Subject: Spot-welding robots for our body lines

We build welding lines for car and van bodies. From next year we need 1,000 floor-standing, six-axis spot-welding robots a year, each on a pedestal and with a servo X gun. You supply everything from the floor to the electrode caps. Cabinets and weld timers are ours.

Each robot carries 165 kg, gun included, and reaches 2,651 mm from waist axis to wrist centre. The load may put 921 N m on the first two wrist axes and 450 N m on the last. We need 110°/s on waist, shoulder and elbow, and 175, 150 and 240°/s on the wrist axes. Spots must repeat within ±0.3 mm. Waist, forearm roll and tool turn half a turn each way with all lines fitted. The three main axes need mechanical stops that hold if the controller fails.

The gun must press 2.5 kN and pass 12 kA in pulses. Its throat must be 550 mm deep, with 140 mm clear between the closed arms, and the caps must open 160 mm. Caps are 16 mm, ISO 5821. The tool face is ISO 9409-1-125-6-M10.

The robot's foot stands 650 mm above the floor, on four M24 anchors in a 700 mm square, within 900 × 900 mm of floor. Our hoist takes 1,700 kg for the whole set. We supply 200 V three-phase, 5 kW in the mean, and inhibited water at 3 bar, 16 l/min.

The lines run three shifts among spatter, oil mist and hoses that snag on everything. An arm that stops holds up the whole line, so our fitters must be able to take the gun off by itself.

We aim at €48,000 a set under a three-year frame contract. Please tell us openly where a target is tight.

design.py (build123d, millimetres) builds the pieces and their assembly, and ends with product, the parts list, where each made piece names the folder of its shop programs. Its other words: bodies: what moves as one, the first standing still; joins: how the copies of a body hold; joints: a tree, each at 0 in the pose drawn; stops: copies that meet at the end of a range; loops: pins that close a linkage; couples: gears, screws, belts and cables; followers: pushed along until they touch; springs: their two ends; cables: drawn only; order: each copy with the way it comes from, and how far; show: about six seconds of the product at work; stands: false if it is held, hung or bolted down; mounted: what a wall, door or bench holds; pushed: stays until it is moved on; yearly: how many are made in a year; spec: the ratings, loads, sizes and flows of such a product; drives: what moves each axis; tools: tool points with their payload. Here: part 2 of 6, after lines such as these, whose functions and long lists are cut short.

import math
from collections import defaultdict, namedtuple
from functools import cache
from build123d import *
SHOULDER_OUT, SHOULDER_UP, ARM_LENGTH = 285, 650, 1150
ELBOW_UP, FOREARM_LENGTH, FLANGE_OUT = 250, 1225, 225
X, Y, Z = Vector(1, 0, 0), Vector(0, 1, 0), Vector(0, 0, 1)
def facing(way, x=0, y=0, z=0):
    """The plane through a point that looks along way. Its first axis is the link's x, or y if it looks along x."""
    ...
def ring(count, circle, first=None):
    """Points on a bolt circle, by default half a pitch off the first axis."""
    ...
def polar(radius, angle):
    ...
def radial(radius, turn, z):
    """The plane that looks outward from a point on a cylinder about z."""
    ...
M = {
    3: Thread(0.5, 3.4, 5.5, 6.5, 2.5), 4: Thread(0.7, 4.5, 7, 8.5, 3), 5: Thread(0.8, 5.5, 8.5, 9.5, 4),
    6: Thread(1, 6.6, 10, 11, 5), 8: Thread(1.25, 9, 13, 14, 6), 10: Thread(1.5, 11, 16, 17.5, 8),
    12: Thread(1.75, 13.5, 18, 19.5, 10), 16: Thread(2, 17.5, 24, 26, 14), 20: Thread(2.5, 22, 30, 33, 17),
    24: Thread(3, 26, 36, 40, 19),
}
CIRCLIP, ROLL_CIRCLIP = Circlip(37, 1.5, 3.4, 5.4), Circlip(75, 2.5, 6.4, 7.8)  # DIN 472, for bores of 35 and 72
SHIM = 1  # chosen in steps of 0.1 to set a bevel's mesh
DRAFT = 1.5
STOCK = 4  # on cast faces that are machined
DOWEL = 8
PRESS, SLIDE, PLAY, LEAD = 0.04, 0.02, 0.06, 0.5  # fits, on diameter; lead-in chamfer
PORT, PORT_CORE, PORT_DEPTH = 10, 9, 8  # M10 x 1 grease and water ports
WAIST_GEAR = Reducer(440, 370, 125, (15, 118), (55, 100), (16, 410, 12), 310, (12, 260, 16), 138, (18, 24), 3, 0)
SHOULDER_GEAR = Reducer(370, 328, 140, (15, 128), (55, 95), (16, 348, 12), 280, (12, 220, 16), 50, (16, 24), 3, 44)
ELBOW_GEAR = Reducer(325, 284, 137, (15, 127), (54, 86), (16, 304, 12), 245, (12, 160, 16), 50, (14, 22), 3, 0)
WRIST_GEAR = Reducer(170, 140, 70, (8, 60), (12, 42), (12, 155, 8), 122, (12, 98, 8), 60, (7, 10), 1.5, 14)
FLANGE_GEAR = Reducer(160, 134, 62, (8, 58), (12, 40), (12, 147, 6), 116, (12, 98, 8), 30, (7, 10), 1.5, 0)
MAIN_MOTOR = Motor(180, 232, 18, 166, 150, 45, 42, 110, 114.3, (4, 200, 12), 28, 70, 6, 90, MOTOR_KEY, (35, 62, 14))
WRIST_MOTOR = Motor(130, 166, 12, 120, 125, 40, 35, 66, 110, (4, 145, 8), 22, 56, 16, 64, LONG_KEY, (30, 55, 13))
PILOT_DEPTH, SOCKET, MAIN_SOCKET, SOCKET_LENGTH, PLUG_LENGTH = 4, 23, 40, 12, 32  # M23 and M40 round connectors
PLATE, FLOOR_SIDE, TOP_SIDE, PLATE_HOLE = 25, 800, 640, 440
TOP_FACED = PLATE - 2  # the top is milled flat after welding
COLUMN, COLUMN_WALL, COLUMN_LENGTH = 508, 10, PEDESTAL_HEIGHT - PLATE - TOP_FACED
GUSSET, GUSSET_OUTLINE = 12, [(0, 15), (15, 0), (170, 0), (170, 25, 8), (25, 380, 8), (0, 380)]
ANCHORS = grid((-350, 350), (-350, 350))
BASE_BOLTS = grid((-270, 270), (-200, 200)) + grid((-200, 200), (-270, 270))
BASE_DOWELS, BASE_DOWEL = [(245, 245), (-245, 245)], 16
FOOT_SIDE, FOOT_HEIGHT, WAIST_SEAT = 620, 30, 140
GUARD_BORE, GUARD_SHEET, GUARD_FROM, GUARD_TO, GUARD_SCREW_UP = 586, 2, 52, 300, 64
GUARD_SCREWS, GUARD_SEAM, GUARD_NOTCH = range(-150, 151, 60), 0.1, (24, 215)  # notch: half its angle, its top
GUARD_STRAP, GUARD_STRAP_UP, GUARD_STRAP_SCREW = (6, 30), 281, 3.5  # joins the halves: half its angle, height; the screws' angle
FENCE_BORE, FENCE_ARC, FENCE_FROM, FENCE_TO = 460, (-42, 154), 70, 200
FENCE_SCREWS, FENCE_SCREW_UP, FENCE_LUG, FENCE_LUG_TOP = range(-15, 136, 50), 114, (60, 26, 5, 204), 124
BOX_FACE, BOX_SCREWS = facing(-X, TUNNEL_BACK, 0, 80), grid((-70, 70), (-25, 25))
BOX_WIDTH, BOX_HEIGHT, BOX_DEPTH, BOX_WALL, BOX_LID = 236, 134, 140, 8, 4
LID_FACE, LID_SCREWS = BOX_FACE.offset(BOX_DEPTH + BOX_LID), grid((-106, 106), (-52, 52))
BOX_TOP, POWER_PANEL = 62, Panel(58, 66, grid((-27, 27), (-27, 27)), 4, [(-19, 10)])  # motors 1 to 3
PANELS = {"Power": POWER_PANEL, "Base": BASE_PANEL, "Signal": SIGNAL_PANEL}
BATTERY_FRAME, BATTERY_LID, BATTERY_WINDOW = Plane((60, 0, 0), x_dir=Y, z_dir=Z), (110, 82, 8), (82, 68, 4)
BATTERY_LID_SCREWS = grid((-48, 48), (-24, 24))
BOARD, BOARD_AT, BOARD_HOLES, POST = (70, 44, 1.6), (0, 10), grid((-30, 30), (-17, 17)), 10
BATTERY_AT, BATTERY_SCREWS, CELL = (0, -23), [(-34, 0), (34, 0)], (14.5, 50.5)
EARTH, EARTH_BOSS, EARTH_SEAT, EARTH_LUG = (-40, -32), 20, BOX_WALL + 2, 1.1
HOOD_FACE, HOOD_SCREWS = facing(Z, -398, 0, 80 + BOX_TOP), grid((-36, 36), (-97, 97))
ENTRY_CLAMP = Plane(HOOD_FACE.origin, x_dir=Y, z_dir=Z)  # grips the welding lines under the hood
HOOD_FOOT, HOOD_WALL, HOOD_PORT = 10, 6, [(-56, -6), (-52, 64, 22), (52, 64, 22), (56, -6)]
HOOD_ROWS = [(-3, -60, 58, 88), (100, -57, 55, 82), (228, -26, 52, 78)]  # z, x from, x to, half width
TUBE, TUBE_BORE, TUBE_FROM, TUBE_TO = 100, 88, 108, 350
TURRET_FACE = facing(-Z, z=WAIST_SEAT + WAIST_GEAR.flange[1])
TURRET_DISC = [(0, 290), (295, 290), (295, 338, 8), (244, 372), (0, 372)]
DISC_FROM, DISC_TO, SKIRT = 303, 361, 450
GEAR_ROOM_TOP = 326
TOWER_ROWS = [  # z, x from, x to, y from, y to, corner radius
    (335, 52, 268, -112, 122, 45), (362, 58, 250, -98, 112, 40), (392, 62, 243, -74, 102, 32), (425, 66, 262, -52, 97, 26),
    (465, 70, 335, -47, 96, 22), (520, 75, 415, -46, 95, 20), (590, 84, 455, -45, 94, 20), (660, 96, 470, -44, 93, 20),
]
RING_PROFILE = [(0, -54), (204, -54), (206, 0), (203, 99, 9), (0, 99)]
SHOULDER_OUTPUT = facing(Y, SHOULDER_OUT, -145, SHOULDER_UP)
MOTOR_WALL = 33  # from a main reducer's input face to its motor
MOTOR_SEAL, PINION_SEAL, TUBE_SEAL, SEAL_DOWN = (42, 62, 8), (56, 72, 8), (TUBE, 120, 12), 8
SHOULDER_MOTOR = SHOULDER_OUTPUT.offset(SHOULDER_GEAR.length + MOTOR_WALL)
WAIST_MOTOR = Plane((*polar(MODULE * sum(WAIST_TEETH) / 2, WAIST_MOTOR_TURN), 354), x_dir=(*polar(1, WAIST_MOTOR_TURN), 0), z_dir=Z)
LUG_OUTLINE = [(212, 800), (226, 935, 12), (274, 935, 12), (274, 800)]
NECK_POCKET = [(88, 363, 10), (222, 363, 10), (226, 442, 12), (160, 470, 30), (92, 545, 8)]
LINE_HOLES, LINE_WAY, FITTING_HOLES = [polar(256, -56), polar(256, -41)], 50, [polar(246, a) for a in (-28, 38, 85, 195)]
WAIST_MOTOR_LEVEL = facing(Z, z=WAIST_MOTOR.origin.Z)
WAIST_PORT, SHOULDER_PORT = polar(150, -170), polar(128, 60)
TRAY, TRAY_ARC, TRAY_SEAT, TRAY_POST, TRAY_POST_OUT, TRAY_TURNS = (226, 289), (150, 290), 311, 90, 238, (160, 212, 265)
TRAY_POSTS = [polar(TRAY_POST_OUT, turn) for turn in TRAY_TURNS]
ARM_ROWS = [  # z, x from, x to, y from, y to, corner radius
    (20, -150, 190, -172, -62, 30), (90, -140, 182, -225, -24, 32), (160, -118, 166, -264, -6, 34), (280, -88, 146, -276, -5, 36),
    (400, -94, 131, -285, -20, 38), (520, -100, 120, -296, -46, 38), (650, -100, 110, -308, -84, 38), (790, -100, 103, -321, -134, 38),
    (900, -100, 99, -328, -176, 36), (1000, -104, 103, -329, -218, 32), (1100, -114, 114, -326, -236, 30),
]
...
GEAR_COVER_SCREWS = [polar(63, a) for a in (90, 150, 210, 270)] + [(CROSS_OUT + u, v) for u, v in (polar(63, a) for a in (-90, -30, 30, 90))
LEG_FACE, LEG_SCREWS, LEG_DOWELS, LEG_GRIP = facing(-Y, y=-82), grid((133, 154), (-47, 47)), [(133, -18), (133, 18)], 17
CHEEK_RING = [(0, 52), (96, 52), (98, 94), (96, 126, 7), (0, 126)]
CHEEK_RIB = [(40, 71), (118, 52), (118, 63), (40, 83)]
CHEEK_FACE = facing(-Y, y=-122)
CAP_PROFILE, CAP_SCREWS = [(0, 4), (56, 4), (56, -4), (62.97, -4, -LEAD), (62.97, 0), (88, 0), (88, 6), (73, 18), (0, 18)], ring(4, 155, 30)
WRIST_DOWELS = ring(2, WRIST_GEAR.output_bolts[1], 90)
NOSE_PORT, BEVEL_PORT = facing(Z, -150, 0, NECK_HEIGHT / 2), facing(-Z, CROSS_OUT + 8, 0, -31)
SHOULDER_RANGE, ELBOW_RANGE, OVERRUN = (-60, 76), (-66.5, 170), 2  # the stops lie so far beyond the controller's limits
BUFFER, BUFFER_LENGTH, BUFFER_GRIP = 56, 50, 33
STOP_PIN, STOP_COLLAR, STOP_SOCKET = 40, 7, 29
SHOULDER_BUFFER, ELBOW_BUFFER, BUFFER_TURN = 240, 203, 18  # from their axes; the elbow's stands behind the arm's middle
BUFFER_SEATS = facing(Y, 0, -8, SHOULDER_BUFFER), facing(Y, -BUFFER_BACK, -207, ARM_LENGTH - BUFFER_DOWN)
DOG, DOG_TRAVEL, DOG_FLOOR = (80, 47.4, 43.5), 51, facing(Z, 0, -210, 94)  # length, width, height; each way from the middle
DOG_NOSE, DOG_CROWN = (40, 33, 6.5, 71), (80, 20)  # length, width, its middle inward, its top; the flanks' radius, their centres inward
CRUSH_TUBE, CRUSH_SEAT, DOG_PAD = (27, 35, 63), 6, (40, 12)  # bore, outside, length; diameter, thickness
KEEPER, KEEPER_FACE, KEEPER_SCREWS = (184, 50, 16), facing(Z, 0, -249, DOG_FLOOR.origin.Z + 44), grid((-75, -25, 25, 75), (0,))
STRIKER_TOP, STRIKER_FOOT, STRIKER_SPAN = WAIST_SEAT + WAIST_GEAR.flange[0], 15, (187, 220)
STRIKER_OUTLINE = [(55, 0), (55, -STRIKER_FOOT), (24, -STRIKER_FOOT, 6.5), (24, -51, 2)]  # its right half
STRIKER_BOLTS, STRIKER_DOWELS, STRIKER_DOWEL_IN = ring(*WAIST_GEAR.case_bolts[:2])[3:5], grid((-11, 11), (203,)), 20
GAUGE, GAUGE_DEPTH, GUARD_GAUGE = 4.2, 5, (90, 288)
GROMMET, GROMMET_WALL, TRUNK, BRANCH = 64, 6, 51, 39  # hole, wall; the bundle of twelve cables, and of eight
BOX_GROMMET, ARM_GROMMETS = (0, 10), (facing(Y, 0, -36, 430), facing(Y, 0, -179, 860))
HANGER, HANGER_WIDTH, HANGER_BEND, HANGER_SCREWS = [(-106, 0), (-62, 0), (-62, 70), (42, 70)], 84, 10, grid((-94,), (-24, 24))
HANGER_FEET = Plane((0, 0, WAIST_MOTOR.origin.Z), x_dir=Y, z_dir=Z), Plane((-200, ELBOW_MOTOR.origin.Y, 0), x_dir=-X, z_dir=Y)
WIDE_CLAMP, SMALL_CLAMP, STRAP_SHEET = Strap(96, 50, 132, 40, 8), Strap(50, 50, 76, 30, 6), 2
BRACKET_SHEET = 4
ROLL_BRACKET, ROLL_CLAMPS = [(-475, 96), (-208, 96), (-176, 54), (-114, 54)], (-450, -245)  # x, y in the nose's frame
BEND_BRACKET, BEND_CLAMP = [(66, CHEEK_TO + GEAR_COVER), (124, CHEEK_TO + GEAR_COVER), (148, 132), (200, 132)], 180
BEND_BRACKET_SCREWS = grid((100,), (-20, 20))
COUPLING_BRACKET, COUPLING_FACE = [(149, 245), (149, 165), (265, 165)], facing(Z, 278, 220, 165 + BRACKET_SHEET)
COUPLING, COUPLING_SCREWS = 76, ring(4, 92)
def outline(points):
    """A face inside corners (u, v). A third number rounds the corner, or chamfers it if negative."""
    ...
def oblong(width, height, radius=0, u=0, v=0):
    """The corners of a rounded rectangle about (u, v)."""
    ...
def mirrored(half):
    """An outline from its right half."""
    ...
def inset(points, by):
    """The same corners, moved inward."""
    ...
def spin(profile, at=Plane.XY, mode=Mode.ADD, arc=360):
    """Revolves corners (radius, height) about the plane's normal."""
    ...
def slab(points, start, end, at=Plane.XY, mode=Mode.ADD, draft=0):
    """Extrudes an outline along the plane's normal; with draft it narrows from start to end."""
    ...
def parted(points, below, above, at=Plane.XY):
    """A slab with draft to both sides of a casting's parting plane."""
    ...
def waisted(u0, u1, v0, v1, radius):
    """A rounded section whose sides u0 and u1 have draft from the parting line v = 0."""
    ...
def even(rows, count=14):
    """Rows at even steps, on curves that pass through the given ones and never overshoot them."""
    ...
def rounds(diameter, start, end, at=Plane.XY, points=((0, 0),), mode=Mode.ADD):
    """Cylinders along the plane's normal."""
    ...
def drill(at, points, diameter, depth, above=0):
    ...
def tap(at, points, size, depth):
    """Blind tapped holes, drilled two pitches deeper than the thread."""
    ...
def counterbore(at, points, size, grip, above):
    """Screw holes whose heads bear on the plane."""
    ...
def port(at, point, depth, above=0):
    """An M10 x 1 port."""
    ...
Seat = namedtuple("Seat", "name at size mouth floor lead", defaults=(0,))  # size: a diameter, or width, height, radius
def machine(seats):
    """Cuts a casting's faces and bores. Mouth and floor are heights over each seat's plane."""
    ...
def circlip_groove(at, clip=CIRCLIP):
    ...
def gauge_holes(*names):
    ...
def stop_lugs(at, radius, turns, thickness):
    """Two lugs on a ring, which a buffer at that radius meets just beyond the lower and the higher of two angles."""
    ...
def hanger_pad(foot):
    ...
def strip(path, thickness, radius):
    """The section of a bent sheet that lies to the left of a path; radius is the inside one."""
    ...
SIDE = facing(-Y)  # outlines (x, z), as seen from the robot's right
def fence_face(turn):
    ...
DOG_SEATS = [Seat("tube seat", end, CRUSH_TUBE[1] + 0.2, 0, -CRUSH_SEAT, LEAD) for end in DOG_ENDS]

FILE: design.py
def make_stop_dog():
    (length, width, middle, top), (radius, centre) = DOG_NOSE, DOG_CROWN
    with BuildPart() as dog:
        slab(oblong(DOG[0], width, v=middle), DOG[2], top)
        for side in (1, -1):
            rounds(2 * radius, 0, top, points=[(side * (radius - length / 2), centre)], mode=Mode.INTERSECT)
        slab(oblong(*DOG[:2], 3), 0, DOG[2])
        machine(DOG_SEATS)
    return dog.part


def make_crush_tube():
    return make_tube(*CRUSH_TUBE)


def make_dog_keeper():
    with BuildPart() as keeper:
        slab(oblong(*KEEPER[:2], 8), 0, KEEPER[2])
        drill(Plane.XY, KEEPER_SCREWS, M[12].clear, 0, KEEPER[2])
    return keeper.part


def make_stop_striker():
    with BuildPart() as striker:
        slab(mirrored(STRIKER_OUTLINE), -STRIKER_SPAN[1], -STRIKER_SPAN[0], SIDE)
        drill(Plane.XY, STRIKER_BOLTS, M[12].clear, STRIKER_FOOT)
        drill(Plane.XY, STRIKER_DOWELS, BASE_DOWEL + SLIDE, STRIKER_DOWEL_IN + 1)
    return striker.part


def motor_seats(face, seal=MOTOR_SEAL):
    """Pilot, lip seal seat and shaft hole for a main motor."""
    return [
        Seat("motor pilot", face, MAIN_MOTOR.pilot + PLAY, 0, -PILOT_DEPTH - 1, LEAD),
        Seat("seal seat", face, seal[1], -PILOT_DEPTH - 1, -SEAL_DOWN - seal[2], LEAD),
        Seat("shaft hole", face, seal[1] - 6, -SEAL_DOWN - seal[2], 1 - MOTOR_WALL),
    ]


SHOULDER_FACE = facing(-Y, *SHOULDER_OUTPUT.offset(SHOULDER_GEAR.flange[1]).origin)
TURRET_SEATS = [
    Seat("waist face", TURRET_FACE, 458, 16, 0),
    Seat("waist reducer pilot", TURRET_FACE, WAIST_GEAR.pilot + PLAY, 0, -22, 1),
    Seat("tube seal seat", facing(-Z, z=GEAR_ROOM_TOP), 120, 4, -12),
    Seat("cable way", facing(-Z, z=GEAR_ROOM_TOP), TUBE + 4, -12, -46),
    Seat("waist motor face", WAIST_MOTOR, 238, 20, 0),
    *motor_seats(WAIST_MOTOR, PINION_SEAL),
    Seat("bracket seat", facing(Z, -60, BALANCER_Y + 25, BRACKET_SEAT), (330, 150, 11), 20, 0),
    hanger_pad(HANGER_FEET[0]),
    *[Seat("tray post seat", facing(-Z, x, y, TRAY_SEAT), 30, 12, 0) for x, y in [polar(TRAY_POST_OUT + 3, turn) for turn in TRAY_TURNS]],
    *[Seat("welding line way", facing(Z, x, y, DISC_TO), LINE_WAY, 1, DISC_FROM - DISC_TO) for x, y in LINE_HOLES],
    Seat("shoulder face", SHOULDER_FACE, 420, 8, 0),
    Seat("shoulder reducer pilot", SHOULDER_FACE, SHOULDER_GEAR.pilot + PLAY, 0, -48, 1),
    Seat("shoulder motor face", SHOULDER_MOTOR, 372, 90, 0),
    *motor_seats(SHOULDER_MOTOR),
]


@cache
def turret_body():
    with BuildPart() as body:
        spin(TURRET_DISC)
        slab(waisted(DISC_FROM, DISC_TO, -320, 320, 0), -320, 320, Plane((0, 0, 0), x_dir=Z, z_dir=X), Mode.INTERSECT)
        rounds(SKIRT, 1.5, -80, TURRET_FACE)
        loft([Plane.XY.offset(z) * outline(waisted(*row)) for z, *row in even(TOWER_ROWS)])
        spin(RING_PROFILE, facing(Y, SHOULDER_OUT, 0, SHOULDER_UP))
        slab(LUG_OUTLINE, 0, -96, SIDE, draft=DRAFT)
        stop_lugs(Plane((SHOULDER_OUT, 0, SHOULDER_UP), x_dir=Z, z_dir=Y), SHOULDER_BUFFER, SHOULDER_RANGE, 44)
    return body.part


@cache
def turret_rooms():
    axis = facing(Y, SHOULDER_OUT, 0, SHOULDER_UP)
    with BuildPart() as rooms:
        spin([(0, 200), (181, 200), (181, GEAR_ROOM_TOP, 8), (0, GEAR_ROOM_TOP)])
        spin([(0, -56), (161, -56), (159, -6, 6), (0, -6)], axis)
        spin([(0, 32), (180, 32, 6), (183, 108), (0, 108)], axis)
        slab(NECK_POCKET, -130, 30, SIDE, draft=DRAFT)
    return rooms.part


def buffer_way():
    """The shoulder's buffer passes in front of the lifting lug."""
    with BuildPart() as way:
        slab(oblong(90, 90, 0, 243, SHOULDER_UP + 252), 5, -46, SIDE)
        spin([(208, -5), (260, -5), (260, 46), (208, 46)], Plane((SHOULDER_OUT, 0, SHOULDER_UP), x_dir=(-1, 0, 2), z_dir=Y), arc=28)
    return way.part


def make_turret():
    with BuildPart() as turret:
        add(turret_body())
        add(turret_rooms(), mode=Mode.SUBTRACT)
        add(buffer_way(), mode=Mode.SUBTRACT)
        machine(TURRET_SEATS)
        tap(TURRET_FACE, ring(*WAIST_GEAR.case_bolts[:2]), 12, 23)
        drill(SHOULDER_MOTOR, ring(*SHOULDER_GEAR.case_bolts[:2]), M[12].clear, 80)
        tap(WAIST_MOTOR, ring(*MAIN_MOTOR.bolts[:2]), 12, 20)
        tap(SHOULDER_MOTOR, ring(*MAIN_MOTOR.bolts[:2]), 12, 20)
        tap(facing(Z, z=BRACKET_SEAT), BRACKET_SCREWS, 16, 27)
        drill(facing(Z, z=DISC_TO), FITTING_HOLES, 8, 60)  # for holding down in machining, and for fittings
        port(WAIST_MOTOR_LEVEL, WAIST_PORT, 36, 8)
        port(SHOULDER_MOTOR, SHOULDER_PORT, MOTOR_WALL)
        drill(facing(Y, 248, 100, 902), [(0, 0)], 22, 60)  # for a lifting shackle
        tap(HANGER_FEET[0], HANGER_SCREWS, 8, 16)
        for x, y in TRAY_POSTS:
            tap(facing(-Z, x, y, TRAY_SEAT), [(0, 0)], 8, 15)
        gauge_holes("Turret at the waist", "Turret at the shoulder")
    return turret.part


HUB_SEAT = facing(Y, y=SHOULDER_OUTPUT.origin.Y)
HEAD_SEAT = facing(Y, 0, HEAD_INNER, ARM_LENGTH)
ARM_SEATS = [
    Seat("hub face", HUB_SEAT, 330, 14, 8),
    Seat("shoulder reducer pilot", HUB_SEAT, SHOULDER_GEAR.output + PLAY, 8, 0, 1),
    Seat("head face", HEAD_SEAT, 356, 40, 0),
    Seat("elbow reducer pilot", HEAD_SEAT, ELBOW_GEAR.output + PLAY, -28, ELBOW_OUTPUT.origin.Y - HEAD_INNER, 1),
    Seat("head rim", HEAD_FACE, 280, 12, 0),
    Seat("hatch face", HATCH_FACE, (130, 162, 0), 10, 0),
    *[Seat("clamp pad", face, (190, 50, 0), 12, 0) for face in CLAMP_FACES],
    Seat("pin face", PIN_FACES[1], 80, 8, 0),
    Seat("pin bore", PIN_FACES[1], PIN, 0, -106, 1),
    *[Seat("buffer seat", face, BUFFER + 2, 26, 0) for face in BUFFER_SEATS],
    *[Seat("stop pin bore", face, STOP_PIN, 0, -STOP_SOCKET, 1) for face in BUFFER_SEATS],
    *[Seat("grommet face", face, GROMMET + 16, 36, 0) for face in ARM_GROMMETS],
    *[Seat("grommet hole", face, GROMMET, 0, -GROMMET_WALL - 1) for face in ARM_GROMMETS],
]


def arm_sections(rows, wall=0, count=14):
    return [
        Plane((0, 0, z), x_dir=Y, z_dir=-Z) * outline(waisted(y0 + wall, y1 - wall, x0 + wall, x1 - wall, radius - wall))
        for z, x0, x1, y0, y1, radius in even(rows, count)
    ]


def arm_pad(width, height, radius):
    return [(v, u, *corner) for u, v, *corner in waisted(-height / 2, height / 2, -width / 2, width / 2, radius)]


@cache
def arm_body():
    with BuildPart() as body:
        loft(arm_sections(ARM_ROWS))
        spin(HUB_PROFILE, facing(Y))
        spin(HEAD_PROFILE, facing(Y, z=ARM_LENGTH))
        loft(arm_sections(LOBE_ROWS, count=20))
        slab(arm_pad(HATCH[0], HATCH[1] + 3, HATCH[2]), -25, 3, HATCH_FACE)
        for face in CLAMP_FACES:
            slab(arm_pad(156, 46, 8), -28, 3, face)
    return body.part


@cache
def arm_rooms():
    slot_x, slot_z, slot_width, slot_length = ARM_SLOT
    with BuildPart() as rooms:
        loft(arm_sections(ARM_ROWS[1:-1], ARM_WALL))
        spin([(0, -152), (182, -152, 10), (184, -112), (204, -108), (206, -72), (227, -68), (227, 60), (0, 60)], facing(Y), Mode.SUBTRACT)
        slab(inset(FORK_SLOT, -ARM_WALL), 0, 300, SIDE, Mode.SUBTRACT)
        rounds(256, 140, 180, SIDE, mode=Mode.SUBTRACT)
        spin(HEAD_HAUNCH, facing(Y, z=ARM_LENGTH), Mode.SUBTRACT)
        for face in BUFFER_SEATS:
            spin([(0, 20), (38, 20), (38, -STOP_SOCKET - 4), (20, -STOP_SOCKET - 42), (0, -STOP_SOCKET - 42)], face, Mode.SUBTRACT)
        for room in HEAD_ROOMS:
            spin(room, facing(Y, z=ARM_LENGTH))
        slab(oblong(*HATCH_WINDOW), -60, 50, HATCH_FACE)
        slab(oblong(slot_width, slot_length, slot_width / 2 - 1, slot_x, slot_z), 250, 355, SIDE)
        for face in ARM_GROMMETS:
            rounds(GROMMET + 30, 40, -GROMMET_WALL, face, mode=Mode.SUBTRACT)
            rounds(GROMMET + 16, -GROMMET_WALL, -30, face)
            rounds(GROMMET - 2 * STOCK, 60, -GROMMET_WALL, face)
        spin(HUB_ROOM, facing(Y))
        slab(oblong(60, 138, 4, 170, 69), 56, -40, SIDE)
        slab(FORK_SLOT, -HUB_FACE + 1, -LOBE_FROM - 1, SIDE)
        slab(oblong(*CORE_WINDOW), 90, 125)
    return rooms.part


def make_lower_arm():
    with BuildPart() as arm:
        add(arm_body())
        add(arm_rooms(), mode=Mode.SUBTRACT)
        machine(ARM_SEATS)
        tap(HUB_SEAT, ring(*SHOULDER_GEAR.output_bolts[:2]), 16, 27)
        counterbore(facing(-Y, 0, HEAD_FLOOR, ARM_LENGTH), ring(*ELBOW_GEAR.output_bolts[:2]), 16, 70, 20)
        port(HEAD_FACE.offset(-15), HEAD_PORT, 60, 3)
        for point in HUB_PORTS:
            port(SIDE.offset(1 - HUB_FACE), point, 50, 3)
        tap(HATCH_FACE, HATCH_SCREWS, 5, 9.5)
        for face in CLAMP_FACES:
            tap(face, strap_holes(WIDE_CLAMP), 8, 12)
        tap(PIN_FACES[1], pin_screws(PIN), 6, 10)
        for face in BUFFER_SEATS:
            tap(face.offset(-STOP_SOCKET), [(0, 0)], 16, 32)
        gauge_holes("Arm at the shoulder", "Arm at the elbow")
    return arm.part


def strap_holes(strap):
    return [(-strap.span / 2, 0), (strap.span / 2, 0)]


def pin_screws(diameter):
    return ring(3, diameter + 18, 90)


def wrist_motor_face(axis):
    y, z = polar(WRIST_CENTRES, WRIST_MOTORS[axis])
    return facing(-X, GEAR_CASE_BACK, y, ELBOW_UP + z)


ELBOW_FACE = facing(-Y, *ELBOW_OUTPUT.offset(ELBOW_GEAR.flange[1]).origin)
ELBOW_SEATS = [
    Seat("elbow face", ELBOW_FACE, 360, 8, 0),
    Seat("elbow reducer pilot", ELBOW_FACE, ELBOW_GEAR.pilot + PLAY, 0, -45, 1),
    Seat("stay pad", STAY_PAD, (100, 54, 0), 6, 0),
    Seat("elbow motor face", ELBOW_MOTOR, (184, 184, 26), 8, 0),
    *motor_seats(ELBOW_MOTOR),
    hanger_pad(HANGER_FEET[1]),
    Seat("forearm face", GEAR_CASE_FACE, 330, 14, 0),
    Seat("forearm pilot", GEAR_CASE_FACE, FOREARM_SPIGOT, 0, -24, 1),
    Seat("bearing boss", GEAR_CASE_FACE, 56, -72, -77),
    Seat("tail bearing seat", GEAR_CASE_FACE, BEARING_SEATS["6002"] + SLIDE, -77, -86, 1.5),  # G6: the bearing floats
    Seat("inner ring relief", GEAR_CASE_FACE, 26, -86, -87),
    *[Seat("wrist motor face", wrist_motor_face(axis), (134, 134, 13), 8, 0) for axis in WRIST_MOTORS],
    Seat("bracket pad", COUPLING_PAD, (80, 60, 0), 6, 0),
    *[Seat("wrist motor pilot", wrist_motor_face(axis), WRIST_MOTOR.pilot + PLAY, 0, -PILOT_DEPTH - 1) for axis in WRIST_MOTORS],
]


def gear_case_sections(wall=0):
    return [
        Plane((x, 0, ELBOW_UP), x_dir=Z, z_dir=-X) * outline(waisted(z0 + wall, z1 - wall, wall - half, half - wall, radius - wall))
        for x, z0, z1, half, radius in even(GEAR_CASE_ROWS, 6)
    ]


@cache
def elbow_body():
    with BuildPart() as body:
        loft(gear_case_sections())
        slab(waisted(GEAR_CASE_BACK - 5.5, 400, -160, 160, 0), 0, 500, mode=Mode.INTERSECT)
        slab(oblong(60, 40, 8), -10, 3, COUPLING_PAD, draft=5)
        parted(SHIELD_OUTLINE, -126, 124, SIDE)
        slab(WEB_OUTLINE, 114, 150, SIDE, draft=4)
        spin(ELBOW_RING, facing(Y))
        stop_lugs(Plane((0, -134, 0), x_dir=-Z, z_dir=Y), ELBOW_BUFFER, [limit + BUFFER_TURN for limit in ELBOW_RANGE], -42)
        parted(SHIELD_RIB, -10, 10, SIDE)
        slab(oblong(84, 40, 8), -6, 3, STAY_PAD, draft=5)
        slab(ELBOW_EYE_BOSS, -24, 0, ELBOW_EYE.rotated((0, 0, -DRAFT)), draft=5)
    return body.part


@cache
def elbow_rooms():
    with BuildPart() as rooms:
        loft(gear_case_sections(9))
        rounds(500, -75, -20, GEAR_CASE_FACE, mode=Mode.INTERSECT)
        spin([(0, -30), (71, -30), (71, 60), (0, 62)], GEAR_CASE_FACE)
        for axis in WRIST_MOTORS:
            rounds(64, -30, 30, wrist_motor_face(axis))
        spin([(0, 6), (139, 6), (137, -54, 5), (0, -54)], ELBOW_FACE)
    return rooms.part


def make_elbow_housing():
    with BuildPart() as housing:
        add(elbow_body())
        add(elbow_rooms(), mode=Mode.SUBTRACT)
        machine(ELBOW_SEATS)
        tap(ELBOW_FACE, ring(*ELBOW_GEAR.case_bolts[:2]), 12, 21)
        tap(ELBOW_MOTOR, ring(*MAIN_MOTOR.bolts[:2]), 12, 20)
        drill(GEAR_CASE_FACE, FOREARM_SCREWS, 12, 20)
        for axis in WRIST_MOTORS:
            tap(wrist_motor_face(axis), ring(*WRIST_MOTOR.bolts[:2]), 8, 12)
        for point in ELBOW_PORTS:
            port(ELBOW_MOTOR.offset(2), point, MOTOR_WALL + 5, 4)
        for y, z in GEAR_CASE_PORTS:
            port(facing(-X, GEAR_CASE_BACK - 2, y, ELBOW_UP + z), (0, 0), 24, 2)
        tap(COUPLING_PAD, COUPLING_PAD_SCREWS, 6, 8)
        tap(STAY_PAD, STAY_SCREWS, 8, 10)
        tap(ELBOW_EYE.offset(1), [(0, 0)], 12, 22)
        drill(SIDE, [ELBOW_TIE], TIE_HOLE, -100, 160)
        tap(HANGER_FEET[1], HANGER_SCREWS, 8, 16)
        gauge_holes("Elbow housing")
    return housing.part


def forearm_profile(stock=0):
    """The forearm's wall, along its axis from the elbow."""
    spigot, back, front = FOREARM_FROM - SPIGOT_LENGTH - stock, FOREARM_FROM - stock, FOREARM_TO + stock
    rim, seat, pilot = SLEEVE_BORE / 2 + stock, BEARING_SEATS["6910"] / 2 - stock, (WRIST_GEAR.pilot + PLAY) / 2 - stock
    centring, flange, bell = (FOREARM_SPIGOT - PLAY) / 2 + stock, FOREARM_FROM + FOREARM_FLANGE, WRIST_GEAR.outer / 2
    seal, seal_floor = ROLL_SEAL[1] / 2 - stock, ROLL_WALL - ROLL_SEAL[2] + stock
    return [
        (seat, spigot, -1), (centring, spigot, -1), (centring, back), (rim, back), (rim, flange + stock / 4), *[(100, flange)] * (not stock),
        (100, flange + 3), (86, flange + 4, 10), (84, 480, 30), (69, 510, 30), (68, BELL_FROM - 3), (70, BELL_FROM - 2),
        *[(70, BELL_FROM)] * (not stock), (bell, BELL_FROM - stock / 4), (bell, front), (pilot, front, -1),
        (pilot, FOREARM_TO - 31 + stock), (57, FOREARM_TO - 31 + stock), (57, ROLL_WALL), (seal, ROLL_WALL, -LEAD), (seal, seal_floor),
        (29 - stock, seal_floor), (29 - stock, ROLL_WALL - 12), (57, ROLL_WALL - 13),
        (57, 500, 20), (72, 470, 20), (72, 345, 8), (31, 340), (31, ROLL_SHOULDER - stock), (seat, ROLL_SHOULDER - stock),
    ]


def sleeve_face(turn):
    return radial(SLEEVE_BORE / 2, turn, FOREARM_FROM + 11)


def make_forearm():
    with BuildPart() as forearm:
        spin(forearm_profile())
        drill(facing(Z, z=FOREARM_FROM + FOREARM_FLANGE), FOREARM_SCREWS, M[12].clear, FOREARM_FLANGE)
        drill(facing(Z, z=FOREARM_TO), ring(*WRIST_GEAR.case_bolts[:2]), M[8].clear, FOREARM_TO - BELL_FROM)
        for turn in (*SLEEVE_SCREWS, *(180 + a for a in SLEEVE_SCREWS)):
            tap(sleeve_face(turn), [(0, 0)], 6, 9)
        for face in ROLL_PORTS:
            port(face, (0, 0), 29, 1)
        circlip_groove(facing(-Z, z=ROLL_BEARING_AT), ROLL_CIRCLIP)
        gauge_holes("Forearm")
    return forearm.part


NOSE_SEATS = [
    Seat("roll face", ROLL_OUTPUT, 170, 16, 6),
    Seat("roll reducer pilot", ROLL_OUTPUT, WRIST_GEAR.output + PLAY, 6, 0, LEAD),
    Seat("quill collar recess", ROLL_OUTPUT, QUILL + 7, 0, -4),
    Seat("quill seat", ROLL_OUTPUT, QUILL, -4, -QUILL_SEAT - 8, LEAD),
    Seat("bend face", BEND_OUTPUT, 150, 14, 3),
    Seat("bend reducer pilot", BEND_OUTPUT, WRIST_GEAR.output + PLAY, 3, 0, LEAD),
    Seat("bevel room", BEND_OUTPUT, QUILL, 0, -74),
    Seat("trunnion end", facing(Y, y=65), 70, 8, 0),
    Seat("cross bearing seat", facing(Y, y=65), BEARING_SEATS["7202"], 0, CROSS_BEARINGS[0] - 65, LEAD),
    Seat("shaft hole", facing(Y, y=CROSS_BEARINGS[0]), HUB_WAY, 0, -6),
    Seat("bracket pad", NOSE_PAD, (66, 60, 11), 20, 0),
]
FRONT_SEAT = Seat("front bearing seat", facing(-X, FRONT_BEARING_AT), BEARING_SEATS["6901"], 8, -8, 6)  # H7: the bearing floats


@cache
def nose_body():
    with BuildPart() as body:
        spin(NOSE_FLANGE, facing(X))
        slab(waisted(-NECK_WIDTH / 2, NECK_WIDTH / 2, -NECK_HEIGHT / 2, NECK_HEIGHT / 2, 28), -205, -20, facing(X))
        spin(NOSE_HEAD, facing(Y))
        slab(waisted(-28, 28, -22, 22, 6), -10, 3, NOSE_PAD)
    return body.part


@cache
def nose_rooms():
    with BuildPart() as rooms:
        spin([(0, -282), (35, -280), (35, -178), (38.5, -170), (38.5, -20), (0, -20)], facing(X))
        spin([(0, -70), (35, -70), (35, 50), (0, 52)], BEND_OUTPUT)
    return rooms.part


def bend_bolts():
    """The bend reducer's output screws, less the two that the quill's room takes."""
    return [p for p in ring(*WRIST_GEAR.output_bolts[:2]) if p[0] > -40]

def make_wrist_nose():
    with BuildPart() as nose:
        add(nose_body())
        add(nose_rooms(), mode=Mode.SUBTRACT)
        machine([*NOSE_SEATS, FRONT_SEAT])
        r = TRUNNION_SEAT / 2
        spin([(r, CHEEK_FROM), (40, CHEEK_FROM), (40, 65), (r - LEAD, 65), (r, 65 - LEAD)], facing(Y), Mode.SUBTRACT)
        r = TRUNNION_SHOULDER / 2
        spin([(r, TRUNNION_RELIEF), (40, TRUNNION_RELIEF), (40, CHEEK_FROM), (r, CHEEK_FROM)], facing(Y), Mode.SUBTRACT)
        tap(ROLL_OUTPUT, ring(*WRIST_GEAR.output_bolts[:2]), 8, 16)
        tap(BEND_OUTPUT, bend_bolts(), 8, 16)
        for face in (ROLL_OUTPUT, BEND_OUTPUT):
            drill(face, WRIST_DOWELS, DOWEL, 11)
        tap(NOSE_PAD, NOSE_PAD_SCREWS, 6, 10)
        circlip_groove(facing(Y, y=CIRCLIP_AT))
        port(NOSE_PORT, (0, 0), 11)
        gauge_holes("Nose at the roll", "Nose at the bend")
    return nose.part


FLANGE_FACE = facing(X, *FLANGE_OUTPUT.offset(FLANGE_GEAR.flange[1]).origin)
GEAR_FACE = facing(Y, y=CHEEK_TO)
BEND_SEATS = [
    Seat("reducer face", FLANGE_FACE, 220, 14, 0),
    Seat("flange reducer pilot", FLANGE_FACE, FLANGE_GEAR.pilot + PLAY, 0, -25, LEAD),
    Seat("cover face", facing(Y, CROSS_OUT / 2, CHEEK_TO), (270, 170, 0), 10, 0),
    Seat("gear room", facing(Y, CROSS_OUT / 2, CHEEK_TO), (CROSS_OUT + 110, 110, 55), 0, CHEEK_FLOOR - CHEEK_TO),
    Seat("cheek bearing seat", facing(Y, y=CHEEK_FLOOR), BEARING_SEATS["6910"], 0, -15, LEAD),
    Seat("cross bearing seat", facing(Y, CROSS_OUT, CHEEK_FLOOR), BEARING_SEATS["7202"], 0, CROSS_BEARINGS[0] - CHEEK_FLOOR, LEAD),
    Seat("shaft hole", facing(Y, CROSS_OUT, CROSS_BEARINGS[0]), HUB_WAY, 0, -6),
    Seat("leg face", facing(-Y, 140, LEG_FACE.origin.Y), (80, 150, 0), 10, 0),
    Seat("ram hole", RAM_HOLE, RAM_CAP[0], 1, -8, 1),
]


@cache
def bend_body():
    with BuildPart() as body:
        slab(oblong(CROSS_OUT + 2 * CHEEK_RADIUS, 2 * CHEEK_RADIUS, CHEEK_RADIUS, CROSS_OUT / 2), CHEEK_FROM, CHEEK_TO + 3, facing(Y))
        slab(waisted(CHEEK_FROM, 100, -80, 80, 0), -80, 169, facing(X), Mode.INTERSECT)
        spin([(0, 122), (80, 126, 6), (80, 169), (0, 169)], facing(X))
        slab([(CROSS_OUT - 31, -31, 31), (135, -31), (135, 31), (CROSS_OUT - 31, 31, 31)], -34, 60, facing(Y))
        for side in (1, -1):
            slab([(-34, 0), (-33, 32 * side), (-35, 32 * side)], 60, 122, facing(X), Mode.SUBTRACT)
        slab(waisted(123, 168, -62, 62, 6), -48, 3, LEG_FACE)
    return body.part


@cache
def bend_rooms():
    with BuildPart() as rooms:
        slab([(CROSS_OUT - 24, -24, 24), (150, -24), (150, 24), (CROSS_OUT - 24, 24, 24)], -26, 29, facing(Y))
        spin([(0, -22), (63, -22), (63, 50), (0, 52)], FLANGE_FACE)
    return rooms.part


def make_bend_housing():
    with BuildPart() as housing:
        add(bend_body())
        add(bend_rooms(), mode=Mode.SUBTRACT)
        machine(BEND_SEATS)
        tap(FLANGE_FACE, ring(*FLANGE_GEAR.case_bolts[:2]), 6, 8.5)
        tap(GEAR_FACE, GEAR_COVER_SCREWS, 5, 12)
        tap(LEG_FACE, LEG_SCREWS, 10, 16)
        drill(LEG_FACE, LEG_DOWELS, DOWEL, 10)
        circlip_groove(facing(Y, CROSS_OUT, CIRCLIP_AT))
        port(BEVEL_PORT, (0, 0), PORT_DEPTH)
        gauge_holes("Housing at the bend", "Housing at the flange")
    return housing.part


CHEEK_INSIDE = facing(Y, y=-56)
CHEEK_SEATS = [
    Seat("cap face", CHEEK_FACE, 210, 8, 0),
    Seat("inner face", CHEEK_INSIDE, 210, 8, 0),
    Seat("flange recess", CHEEK_INSIDE, WRIST_GEAR.outer + 2, 0, -31),
    Seat("bend reducer pilot", CHEEK_INSIDE, WRIST_GEAR.pilot + PLAY, -31, -51, LEAD),
    Seat("cap pilot", CHEEK_INSIDE, 126, -51, -68),
    Seat("leg face", facing(Y, 150, LEG_FACE.origin.Y), (92, 190, 0), 8, 0),
    Seat("leg end", facing(Y, 181, -110), (30, 150, 0), 34, 0),
]


@cache
def cheek_body():
    with BuildPart() as body:
        spin(CHEEK_RING, SIDE)
        parted([(10, -92), (120, -64, 40), (167, -62, 10), (167, 62, 10), (120, 64, 40), (10, 92)], -15, 12, SIDE.offset(94))
        for side in (1, -1):
            slab([(u, side * v) for u, v in CHEEK_RIB], 100, 114, SIDE, draft=5)
        spin([(0, 51), (83, 51), (82, 84, 4), (66, 84), (59, 94), (60, 127), (0, 127)], SIDE, Mode.SUBTRACT)
    return body.part


def make_wrist_cheek():
    with BuildPart() as cheek:
        add(cheek_body())
        machine(CHEEK_SEATS)
        counterbore(CHEEK_FACE.offset(-9), ring(*WRIST_GEAR.case_bolts[:2]), 8, 28, 10)
        tap(CHEEK_FACE, CAP_SCREWS, 5, 12)
        counterbore(LEG_FACE.offset(LEG_GRIP), LEG_SCREWS, 10, LEG_GRIP, 14)
        drill(LEG_FACE, LEG_DOWELS, DOWEL, 0, 26)
    return cheek.part


BRACKET_SIDE = SIDE.offset(-BALANCER_Y)
BRACKET_SEATS = [
    *[Seat("foot", facing(way, -55, BALANCER_Y + 26, BRACKET_SEAT - 15), (340, 30, 0), 70, -1) for way in (Y, -Y)],
    Seat("fork", facing(Z, PIVOT_X, BALANCER_Y, 592), (150, EYE_WIDTH + 2, 0), 102, 0),
    Seat("pin face", PIN_FACES[0], 80, 8, 0),
    Seat("pin bore", PIN_FACES[0], PIN, 0, -77, 1),
    Seat("far pin face", facing(Y, *PIN_FACES[0].offset(-76).origin), 56, 8, 0),
    Seat("clamp pad", BRACKET_CLAMP, (110, 50, 0), 6, 0),
]


@cache
def bracket_body():
    with BuildPart() as body:
        parted(BRACKET_OUTLINE, -BEAM_INSIDE, BRACKET_WIDTH / 2, BRACKET_SIDE)
        narrowing = [(BEAM_TAPER[0], BEAM_INSIDE + 1), (BEAM_TAPER[1], BRACKET_WIDTH / 2), (-600, BRACKET_WIDTH / 2), (-600, BEAM_INSIDE + 1)]
        slab(narrowing, BRACKET_SEAT, SHOULDER_UP, facing(Z, y=BALANCER_Y), Mode.SUBTRACT)
        parted(FORK_OUTLINE, -FORK_WIDTH / 2, FORK_WIDTH / 2, BRACKET_SIDE)
        parted(oblong(225, 42, 4, -17.5, BRACKET_SEAT + 16), -BEAM_INSIDE, FORK_WIDTH / 2, BRACKET_SIDE)
        parted(oblong(60, BRACKET_HEEL + 14, 4, -102, BRACKET_SEAT + BRACKET_HEEL / 2 + 2), -BEAM_INSIDE, FORK_WIDTH / 2, BRACKET_SIDE)
        slab(oblong(92, 38, 8), BRACKET_CLAMP.origin.Y - BALANCER_Y, 3, BRACKET_CLAMP, draft=DRAFT)
        for floor, pocket in BEAM_POCKETS.items():
            slab(pocket, -BEAM_INSIDE, -floor, BRACKET_SIDE, Mode.SUBTRACT, draft=2)
    return body.part


def make_balancer_bracket():
    with BuildPart() as bracket:
        add(bracket_body())
        machine(BRACKET_SEATS)
        for grip, points in BRACKET_GRIPS.items():
            counterbore(facing(Z, z=BRACKET_SEAT + grip), points, 16, grip, 30)
        tap(PIN_FACES[0], pin_screws(PIN), 6, 10)
        drill(BRACKET_SIDE, TIE_HOLES, TIE_HOLE, BRACKET_WIDTH, BRACKET_WIDTH)
        tap(BRACKET_CLAMP, strap_holes(SMALL_CLAMP), 6, 10)
    return bracket.part


BOX_SEATS = [
    Seat("back", facing(-Z), (270, 160, 0), 6, 0),
    Seat("rim", facing(Z, z=BOX_DEPTH), (270, 160, 0), 6, 0),
    Seat("top", facing(-Y, 0, -BOX_TOP, BOX_DEPTH / 2), (270, 170, 0), 6, 0),
    Seat("grommet face", facing(-Z, *BOX_GROMMET), GROMMET + 16, 0, GROMMET_WALL - BOX_WALL),
    Seat("grommet hole", facing(-Z, *BOX_GROMMET), GROMMET, GROMMET_WALL - BOX_WALL, -BOX_WALL - 1),
]


def box_body():
    with BuildPart() as body:
        slab(oblong(BOX_WIDTH, BOX_HEIGHT, 12), BOX_DEPTH + 3, -3, draft=1.1)
    return body.part


def box_rooms():
    with BuildPart() as rooms:
        room = [(a * u, b * v, 8) for a, b in ((1, 1), (-1, 1), (-1, -1), (1, -1)) for u, v in ((108, 32), (88, 52))[:: a * b]]
        slab(room, BOX_DEPTH + 4, BOX_WALL, draft=DRAFT)
        rounds(GROMMET - 2 * STOCK, BOX_WALL + 1, -3, points=[BOX_GROMMET])
        spin([(0, -3), (EARTH_BOSS / 2 + 1, -3), (EARTH_BOSS / 2 - 1, 2), (0, 2)], facing(Z, *EARTH, EARTH_SEAT), Mode.SUBTRACT)
    return rooms.part


def make_connector_box():
    with BuildPart() as box:
        add(box_body())
        add(box_rooms(), mode=Mode.SUBTRACT)
        machine(BOX_SEATS)
        drill(facing(Z, z=BOX_WALL), BOX_SCREWS, M[8].clear, BOX_WALL)
        drill(facing(Z, z=EARTH_SEAT), [EARTH], EARTH_BOSS + 4, 0, STOCK)
        drill(facing(Z, z=EARTH_SEAT), [EARTH], M[8].clear, EARTH_SEAT)
        tap(facing(Z, z=BOX_DEPTH), LID_SCREWS, 5, 11)
        tap(Plane(BOX_FACE.location.inverse() * HOOD_FACE.location), HOOD_SCREWS, 6, 12)
        drill(Plane(BOX_FACE.location.inverse() * ENTRY_CLAMP.location), strap_holes(WIDE_CLAMP), 8, 14)
    return box.part


HOOD_SEATS = [Seat("foot", facing(-Z), (150, 250, 0), 6, 0)]


def hood_sections(wall):
    levels = [HOOD_ROWS[0][0] - wall, HOOD_ROWS[1][0], HOOD_ROWS[2][0] - wall]
    return [Plane.XY.offset(z) * outline(inset(oblong(x1 - x0, 2 * half, 16, (x0 + x1) / 2), wall)) for z, (_, x0, x1, half) in zip(levels, HOOD_ROWS)]


def hood_body():
    with BuildPart() as body:
        loft(hood_sections(0), ruled=True)
        slab(oblong(100, 216, 10), -3, HOOD_FOOT, draft=3)
    return body.part


def hood_rooms():
    with BuildPart() as rooms:
        loft(hood_sections(HOOD_WALL), ruled=True)
        slab(HOOD_PORT, -70, 70, facing(X))
    return rooms.part


def make_line_hood():
    with BuildPart() as hood:
        add(hood_body())
        add(hood_rooms(), mode=Mode.SUBTRACT)
        machine(HOOD_SEATS)
        drill(facing(Z, z=HOOD_FOOT), HOOD_SCREWS, M[6].clear, HOOD_FOOT)
    return hood.part


# ================================================================ pedestal and sheet pieces
def make_floor_plate():
    with BuildPart() as plate:
        slab(oblong(FLOOR_SIDE, FLOOR_SIDE, 30), 0, PLATE)
        drill(Plane.XY, [(0, 0)], PLATE_HOLE, 0, PLATE)
        drill(Plane.XY, ANCHORS, 28, 0, PLATE)
    return plate.part


def make_pedestal_top():
    with BuildPart() as plate:
        slab(oblong(TOP_SIDE, TOP_SIDE, 70), 0, TOP_FACED)
        drill(Plane.XY, [(0, 0)], PLATE_HOLE, 0, TOP_FACED)
        drill(Plane.XY, BASE_BOLTS, 20, 0, TOP_FACED)
        drill(Plane.XY, BASE_DOWELS, BASE_DOWEL, 0, TOP_FACED)
    return plate.part


def make_tube(bore, outside, length):
    with BuildPart() as tube:
        rounds(outside, 0, length)
        drill(Plane.XY, [(0, 0)], bore, 0, length)
    return tube.part


def make_column():
    return make_tube(COLUMN - 2 * COLUMN_WALL, COLUMN, COLUMN_LENGTH)


def make_gusset():
    with BuildPart() as gusset:
        slab(GUSSET_OUTLINE, 0, GUSSET)
    return gusset.part


def guard_holes(side):
    """Angle, height and diameter of the holes in the guard's right (-1) or left (1) half."""
    holes = [(turn, GUARD_SCREW_UP) for turn in GUARD_SCREWS if turn * side > 0]
    holes += [(side * turn, GUARD_STRAP_UP) for turn in (GUARD_STRAP_SCREW, 180 - GUARD_STRAP_SCREW)]
    return [(*hole, M[6].clear) for hole in holes] + [(*GUARD_GAUGE, GAUGE)] * (side > 0)


def make_waist_guard(side=-1):
    inside, outside = GUARD_BORE / 2, GUARD_BORE / 2 + GUARD_SHEET
    with BuildPart() as guard:
        for gap, low, high in ((GUARD_NOTCH[0], GUARD_FROM, GUARD_NOTCH[1]), (GUARD_SEAM, GUARD_NOTCH[1], GUARD_TO)):
            start = Plane.XY.rotated((0, 0, GUARD_SEAM if side > 0 else gap - 180))
            spin([(inside, low), (outside, low), (outside, high), (inside, high)], start, arc=180 - gap - GUARD_SEAM)
        for turn, z, diameter in guard_holes(side):
            drill(radial(inside, turn, z), [(0, 0)], diameter, 2, 4)
    return guard.part


def make_left_waist_guard():
    return make_waist_guard(side=1)


GUARD_STRAP_FACES = [radial(GUARD_BORE / 2, side * GUARD_STRAP_SCREW, GUARD_STRAP_UP) for side in (-1, 1)]


def make_guard_strap():
    half, height = GUARD_STRAP
    with BuildPart() as strap:
        spin(oblong(BRACKET_SHEET, height, 0, (GUARD_BORE - BRACKET_SHEET) / 2, GUARD_STRAP_UP), Plane.XY.rotated((0, 0, -half)), arc=2 * half)
        for face in GUARD_STRAP_FACES:
            drill(face, [(0, 0)], 6, 6, 1)
    return strap.part


def make_line_fence():
    inside, outside = FENCE_BORE / 2, FENCE_BORE / 2 + GUARD_SHEET
    with BuildPart() as fence:
        section = [(inside, FENCE_FROM), (outside, FENCE_FROM), (outside, FENCE_TO), (inside, FENCE_TO)]
        spin(section, Plane.XY.rotated((0, 0, FENCE_ARC[0])), arc=FENCE_ARC[1] - FENCE_ARC[0])
        for turn in FENCE_SCREWS:
            drill(fence_face(turn), [(0, 0)], M[6].clear, 2, 4)
    return fence.part


def make_line_tray():
    with BuildPart() as tray:
        spin(oblong(TRAY[1] - TRAY[0], BRACKET_SHEET, 0, sum(TRAY) / 2, BRACKET_SHEET / 2), Plane.XY.rotated((0, 0, TRAY_ARC[0])), arc=TRAY_ARC[1] - TRAY_ARC[0])
        drill(Plane.XY, TRAY_POSTS, M[8].clear, 0, BRACKET_SHEET)
    return tray.part


def make_harness_hanger():
    with BuildPart() as sheet:
        slab(strip(HANGER, GROMMET_WALL, HANGER_BEND), -HANGER_WIDTH / 2, HANGER_WIDTH / 2, SIDE)
        drill(Plane.XY, HANGER_SCREWS, M[8].clear, 0, GROMMET_WALL)
        drill(facing(Z, z=HANGER[-1][1]), [(0, 0)], GROMMET, 0, GROMMET_WALL)
    return sheet.part


def shifted(points, by):
    return [(u + by[0], v + by[1]) for u, v in points]


def panel_screws(panel):
    return [point for place in panel.places for point in shifted(panel.screws, place)]


def make_connector_plate():
    with BuildPart() as plate:
        slab(oblong(BOX_WIDTH - 4, 2 * BOX_TOP, 10), 0, BOX_LID)
        drill(Plane.XY, LID_SCREWS, M[5].clear, 0, BOX_LID)
        for panel in PANELS.values():
            drill(Plane.XY, panel.places, panel.size + 1, 0, BOX_LID)
            drill(Plane.XY, panel_screws(panel), panel.thread, 0, BOX_LID)
        slab(oblong(*BATTERY_WINDOW), 0, BOX_LID, BATTERY_FRAME, Mode.SUBTRACT)
        drill(BATTERY_FRAME, BATTERY_LID_SCREWS, 4, 0, BOX_LID)
    return plate.part


def make_battery_lid():
    with BuildPart() as lid:
        slab(oblong(*BATTERY_LID), 0, BOX_LID)
        drill(Plane.XY, BATTERY_LID_SCREWS, M[4].clear, 0, BOX_LID)
        drill(Plane.XY, shifted(BOARD_HOLES, BOARD_AT) + shifted(BATTERY_SCREWS, BATTERY_AT), 3, 0, BOX_LID)
    return lid.part


def make_battery_board():
    with BuildPart() as board:
        slab(oblong(*BOARD[:2]), 0, BOARD[2])
        drill(Plane.XY, BOARD_HOLES, 3.2, 0, BOARD[2])
    return board.part


def strap_path(strap):
    half, end = strap.inside / 2, strap.span / 2 + 1.5 * strap.thread
    return [(-end, 0), (-half, 0), (-half, strap.height), (half, strap.height), (half, 0), (end, 0)]


def make_clamp(strap):
    with BuildPart() as clamp:
        slab(strip(strap_path(strap), STRAP_SHEET, STRAP_SHEET), -strap.width / 2, strap.width / 2, SIDE)
        drill(Plane.XY, strap_holes(strap), M[strap.thread].clear, 0, STRAP_SHEET)
    return clamp.part


def clamp_face(x, y):
    return Plane((x, y + BRACKET_SHEET, 0), x_dir=Z, z_dir=Y)


def make_roll_bracket():
    with BuildPart() as bracket:
        slab(strip(ROLL_BRACKET, BRACKET_SHEET, BRACKET_SHEET), -46, 46)
        slab([(-480, -46), (-114, -46, -28), (-114, 46, -28), (-480, 46)], -110, 0, SIDE, Mode.INTERSECT)
        drill(NOSE_PAD, NOSE_PAD_SCREWS, M[6].clear, 0, BRACKET_SHEET)
        for x in ROLL_CLAMPS:
            drill(clamp_face(x, ROLL_BRACKET[0][1]), strap_holes(SMALL_CLAMP), M[6].clear, BRACKET_SHEET)
    return bracket.part


def make_bend_bracket():
    with BuildPart() as bracket:
        slab(strip(BEND_BRACKET, BRACKET_SHEET, BRACKET_SHEET), -46, 46)
        drill(GEAR_FACE.offset(GEAR_COVER), BEND_BRACKET_SCREWS, M[6].clear, 0, BRACKET_SHEET)
        drill(clamp_face(BEND_CLAMP, BEND_BRACKET[-1][1]), strap_holes(SMALL_CLAMP), M[6].clear, BRACKET_SHEET)
    return bracket.part


def make_clamp_stay():
    with BuildPart() as stay:
        slab(STAY_OUTLINE, 0, BRACKET_SHEET)
        drill(Plane.XY, STAY_SCREWS, M[8].clear, 0, BRACKET_SHEET)
        drill(Plane.XY, shifted(strap_holes(WIDE_CLAMP), STAY_CLAMP), M[8].clear, 0, BRACKET_SHEET)
    return stay.part


def make_arm_hatch():
    with BuildPart() as hatch:
        slab(oblong(*HATCH), 0, STRAP_SHEET)
        drill(Plane.XY, HATCH_SCREWS, M[5].clear, 0, STRAP_SHEET)
    return hatch.part


def make_coupling_bracket():
    with BuildPart() as bracket:
        slab(strip(COUPLING_BRACKET, BRACKET_SHEET, BRACKET_SHEET), -48, 48, facing(X, COUPLING_PAD.origin.X))
        drill(COUPLING_PAD, COUPLING_PAD_SCREWS, M[6].clear, 0, BRACKET_SHEET)
        drill(COUPLING_FACE, [(0, 0)], COUPLING + 1, BRACKET_SHEET)
        drill(COUPLING_FACE, COUPLING_SCREWS, M[5].clear, BRACKET_SHEET)
    return bracket.part


SLEEVE_SECTION = SLEEVE_PROFILE + [(r - SLEEVE_WALL, z) for r, z in SLEEVE_PROFILE[::-1]]
SLEEVE_NOTCH = [(76, 350, 8), (160, 350), (160, 420), (76, 420, 8)]


def sleeve_moulding(notched):
    with BuildPart() as half:
        spin(SLEEVE_SECTION, Plane.XY.rotated((0, 0, -90)), arc=180)
        if notched:  # where the welding lines enter
            slab(SLEEVE_NOTCH, -1, 150, facing(X), Mode.SUBTRACT)
    return half.part


def make_sleeve_half(notched=False):
    with BuildPart() as half:
        add(sleeve_moulding(notched))
        for turn in SLEEVE_SCREWS:
            drill(sleeve_face(turn), [(0, 0)], M[6].clear, 2, 6)
    return half.part


# ================================================================ turned pieces
TUBE_PROFILE = [
    (TUBE_BORE / 2, TUBE_FROM, -2), (TUBE / 2 + PRESS, TUBE_FROM, -1), (TUBE / 2 + PRESS, WAIST_SEAT), (54, WAIST_SEAT),
    (54, 300), (TUBE / 2, 306), (TUBE / 2, TUBE_TO, -1.5), (TUBE_BORE / 2, TUBE_TO, -2),
]
CASE_PROFILE = [(CASE_BORE / 2, CASE_FROM - 5, -1), (CASE / 2, CASE_FROM - 5, -1), (CASE / 2, CASE_TO + 5, -1), (CASE_BORE / 2, CASE_TO + 5, -1)]
CASE_SPIGOT, PISTON, ROD_BUSH = CASE_BORE / 2 - 0.15, CASE_BORE - 1, (40, 46, 40)
HEAD_NOSE = CASE_TO + 56
EYE_BORE = BEARING_SEATS["5008"]  # the inner ring slides on its pin
BALANCER_HEAD = [
    (21, CASE_TO), (CASE_SPIGOT, CASE_TO, -1), (CASE_SPIGOT, CASE_TO + 5), (CASE / 2, CASE_TO + 5), (CASE / 2, CASE_TO + CASE_END, -1),
    (112, CASE_TO + CASE_END), (36, HEAD_NOSE - 14), (34, HEAD_NOSE), (23, HEAD_NOSE, -LEAD), (23, HEAD_NOSE - 40), (21, HEAD_NOSE - 40),
]
FOOT_PROFILE = [(0, CASE_FROM - CASE_END), (CASE / 2, CASE_FROM - CASE_END), (CASE / 2, CASE_FROM - 5), (CASE_SPIGOT, CASE_FROM - 5), (CASE_SPIGOT, CASE_FROM, -1), (0, CASE_FROM)]
PISTON_PROFILE = [
    (10.1, ROD_FROM - 20), (26, ROD_FROM - 20, 3), (26, PISTON_FACE - 22, -1), (PISTON / 2, PISTON_FACE - 22, -1), (PISTON / 2, PISTON_FACE, -1),
    (61, PISTON_FACE, 3), (61, CORE_SEAT), (PISTON_HUB / 2, CORE_SEAT, 3), (PISTON_HUB / 2, ROD_FROM, -3), (10.1, ROD_FROM, -LEAD),
]
ROD_TO = PIVOT_BACK - CRANK - EYE_NECK
ROD_PROFILE = [
    (0, ROD_FROM - 48), (10, ROD_FROM - 48, -2), (10, ROD_FROM), (20, ROD_FROM, -1), (20, ROD_TO, -1), (12, ROD_TO), (12, ROD_TO + 34, -2), (0, ROD_TO + 34),
]
QUILL_END, QUILL_BORE = -ROLL_OUTPUT.origin.X, BEARING_SEATS["6906"]
QUILL_LAND, QUILL_COLLAR = (QUILL + 0.05) / 2, QUILL_END - 0.3  # ground, and pressed into the nose up to its collar, which stays clear of the reducer
QUILL_PROFILE = [  # from the wrist centre backward
    (QUILL_BORE / 2, QUILL_BEARINGS[0], -LEAD), (30, QUILL_BEARINGS[0], -1), (30, QUILL_END - QUILL_SEAT - 10), (QUILL_LAND, QUILL_END - QUILL_SEAT),
    (QUILL_LAND, QUILL_END - 4), (QUILL / 2 + 3, QUILL_END - 4), (QUILL / 2 + 3, QUILL_COLLAR), (24.5, QUILL_COLLAR, -LEAD),
    (24.5, QUILL_BEARINGS[1] + 14), (QUILL_BORE / 2, QUILL_BEARINGS[1] + 11), (QUILL_BORE / 2, QUILL_BEARINGS[1]), (21.5, QUILL_BEARINGS[1]),
    (21.5, QUILL_BEARINGS[0] + 9), (QUILL_BORE / 2, QUILL_BEARINGS[0] + 9),
]
TOOL_FLANGE = [  # from the reducer's output face outward; its solid middle closes the reducer's bore and keeps the grease in
    (0, 0), ((FLANGE_GEAR.output + PLAY) / 2, 0), ((FLANGE_GEAR.output + PLAY) / 2, -5, -LEAD), (80, -5, -1), (80, 20, -1),
    (40, 20, -LEAD), (40, 12), (0, 12),
]

# The three wrist shafts lie one inside the other, along the forearm from the elbow
ROLL_END = FOREARM_LENGTH + ROLL_OUTPUT.origin.X - 25
# They run on each other in drawn-cup needle bearings, and two needle thrust bearings locate the inner one in the middle one.
ROLL_NEEDLES, BEND_NEEDLES, THRUST = (30, 37, 16), (16, 22, 12), (16, 29, 4)
ROLL_NEEDLES_AT, TAIL_AT = WHEELS_AT["roll"] + 13, WHEELS_AT["flange"] - 12
FLANGE_SHOULDERS = WHEELS_AT["flange"] + WRIST_WHEEL + SHIM, FOREARM_LENGTH - SMALL_BEVEL.end - SHIM
BEND_SHAFT_FROM, BEND_END, FLANGE_END = FLANGE_SHOULDERS[0] + THRUST[2] + 0.1, FLANGE_SHOULDERS[1] - THRUST[2], FOREARM_LENGTH - SMALL_BEVEL.front
FRONT_SHOULDER = FOREARM_LENGTH + FRONT_BEARING_AT
FRONT_END = FRONT_SHOULDER + BEARINGS["6901"][2]
R45_TIGHT, ROLL_BODY, BEND_JOURNAL, FLANGE_BODY = (45 + PRESS) / 2, ROLL_SEAL[0] / 2, ROLL_NEEDLES[0] / 2, BEND_NEEDLES[0] / 2
SEAL_LAND = ROLL_BODY - 0.05  # plunge-ground, within h11
ROLL_SHAFT = [
    (ROLL_NEEDLES[1] / 2, WHEELS_AT["roll"], -LEAD), (R50, WHEELS_AT["roll"], -LEAD), (R50, ROLL_SHOULDER), (ROLL_BODY, ROLL_SHOULDER), (ROLL_BODY, ROLL_END - 80),
    (SEAL_LAND, ROLL_END - 80), (SEAL_LAND, ROLL_END - 50), (22.5 - SLIDE, ROLL_END - 50), (22.5 - SLIDE, ROLL_END, -1), (16, ROLL_END),
    (16, ROLL_NEEDLES_AT + ROLL_NEEDLES[2]), (ROLL_NEEDLES[1] / 2, ROLL_NEEDLES_AT + ROLL_NEEDLES[2]),
]
BEND_SHOULDERS = WHEELS_AT["bend"] + WRIST_WHEEL, FOREARM_LENGTH - QUILL_BEARINGS[1] - 9
BEND_SHAFT = [  # the bevel's press fit closes the needle cup's seat to N6
    (9, BEND_SHAFT_FROM, -LEAD), (R28, BEND_SHAFT_FROM, -LEAD), (R28, BEND_SHOULDERS[0]), (BEND_JOURNAL, BEND_SHOULDERS[0]), (BEND_JOURNAL, 324),
    (15.5, 324), (15.5, BEND_SHOULDERS[1]), (R30, BEND_SHOULDERS[1]), (R30, BEND_END, -LEAD),
    (BEND_NEEDLES[1] / 2, BEND_END, -LEAD), (BEND_NEEDLES[1] / 2, BEND_END - BEND_NEEDLES[2]), (9, BEND_END - BEND_NEEDLES[2]),
]
FLANGE_SHAFT = [
    (0, TAIL_AT), (R15, TAIL_AT, -LEAD), (R15, FLANGE_SHOULDERS[0]), *((FLANGE_BODY, z) for z in FLANGE_SHOULDERS),
    (R15, FLANGE_SHOULDERS[1]), (R15, FLANGE_END), (FRONT_NECK / 2, FLANGE_END), (FRONT_NECK / 2, FRONT_SHOULDER),
    (R12, FRONT_SHOULDER), (R12, FRONT_END, -LEAD), (0, FRONT_END),
]
BEND_INPUT = [(0, 30), (R30, 30, -LEAD), (R30, LARGE_BEVEL.end), (R45_TIGHT, LARGE_BEVEL.end, -LEAD), (R45_TIGHT, 113, -1), (0, 113)]
CROSS_END = CHEEK_TO - 2  # clear of the gear cover
CROSS_SHAFT = [
    (0, SMALL_BEVEL.front), (R15, SMALL_BEVEL.front, -LEAD), (R15, CROSS_COLLAR), (9.5, CROSS_COLLAR),
    (9.5, CROSS_BEARINGS[1]), (R15, CROSS_BEARINGS[1]), (R15, CROSS_END, -LEAD), (0, CROSS_END),
]
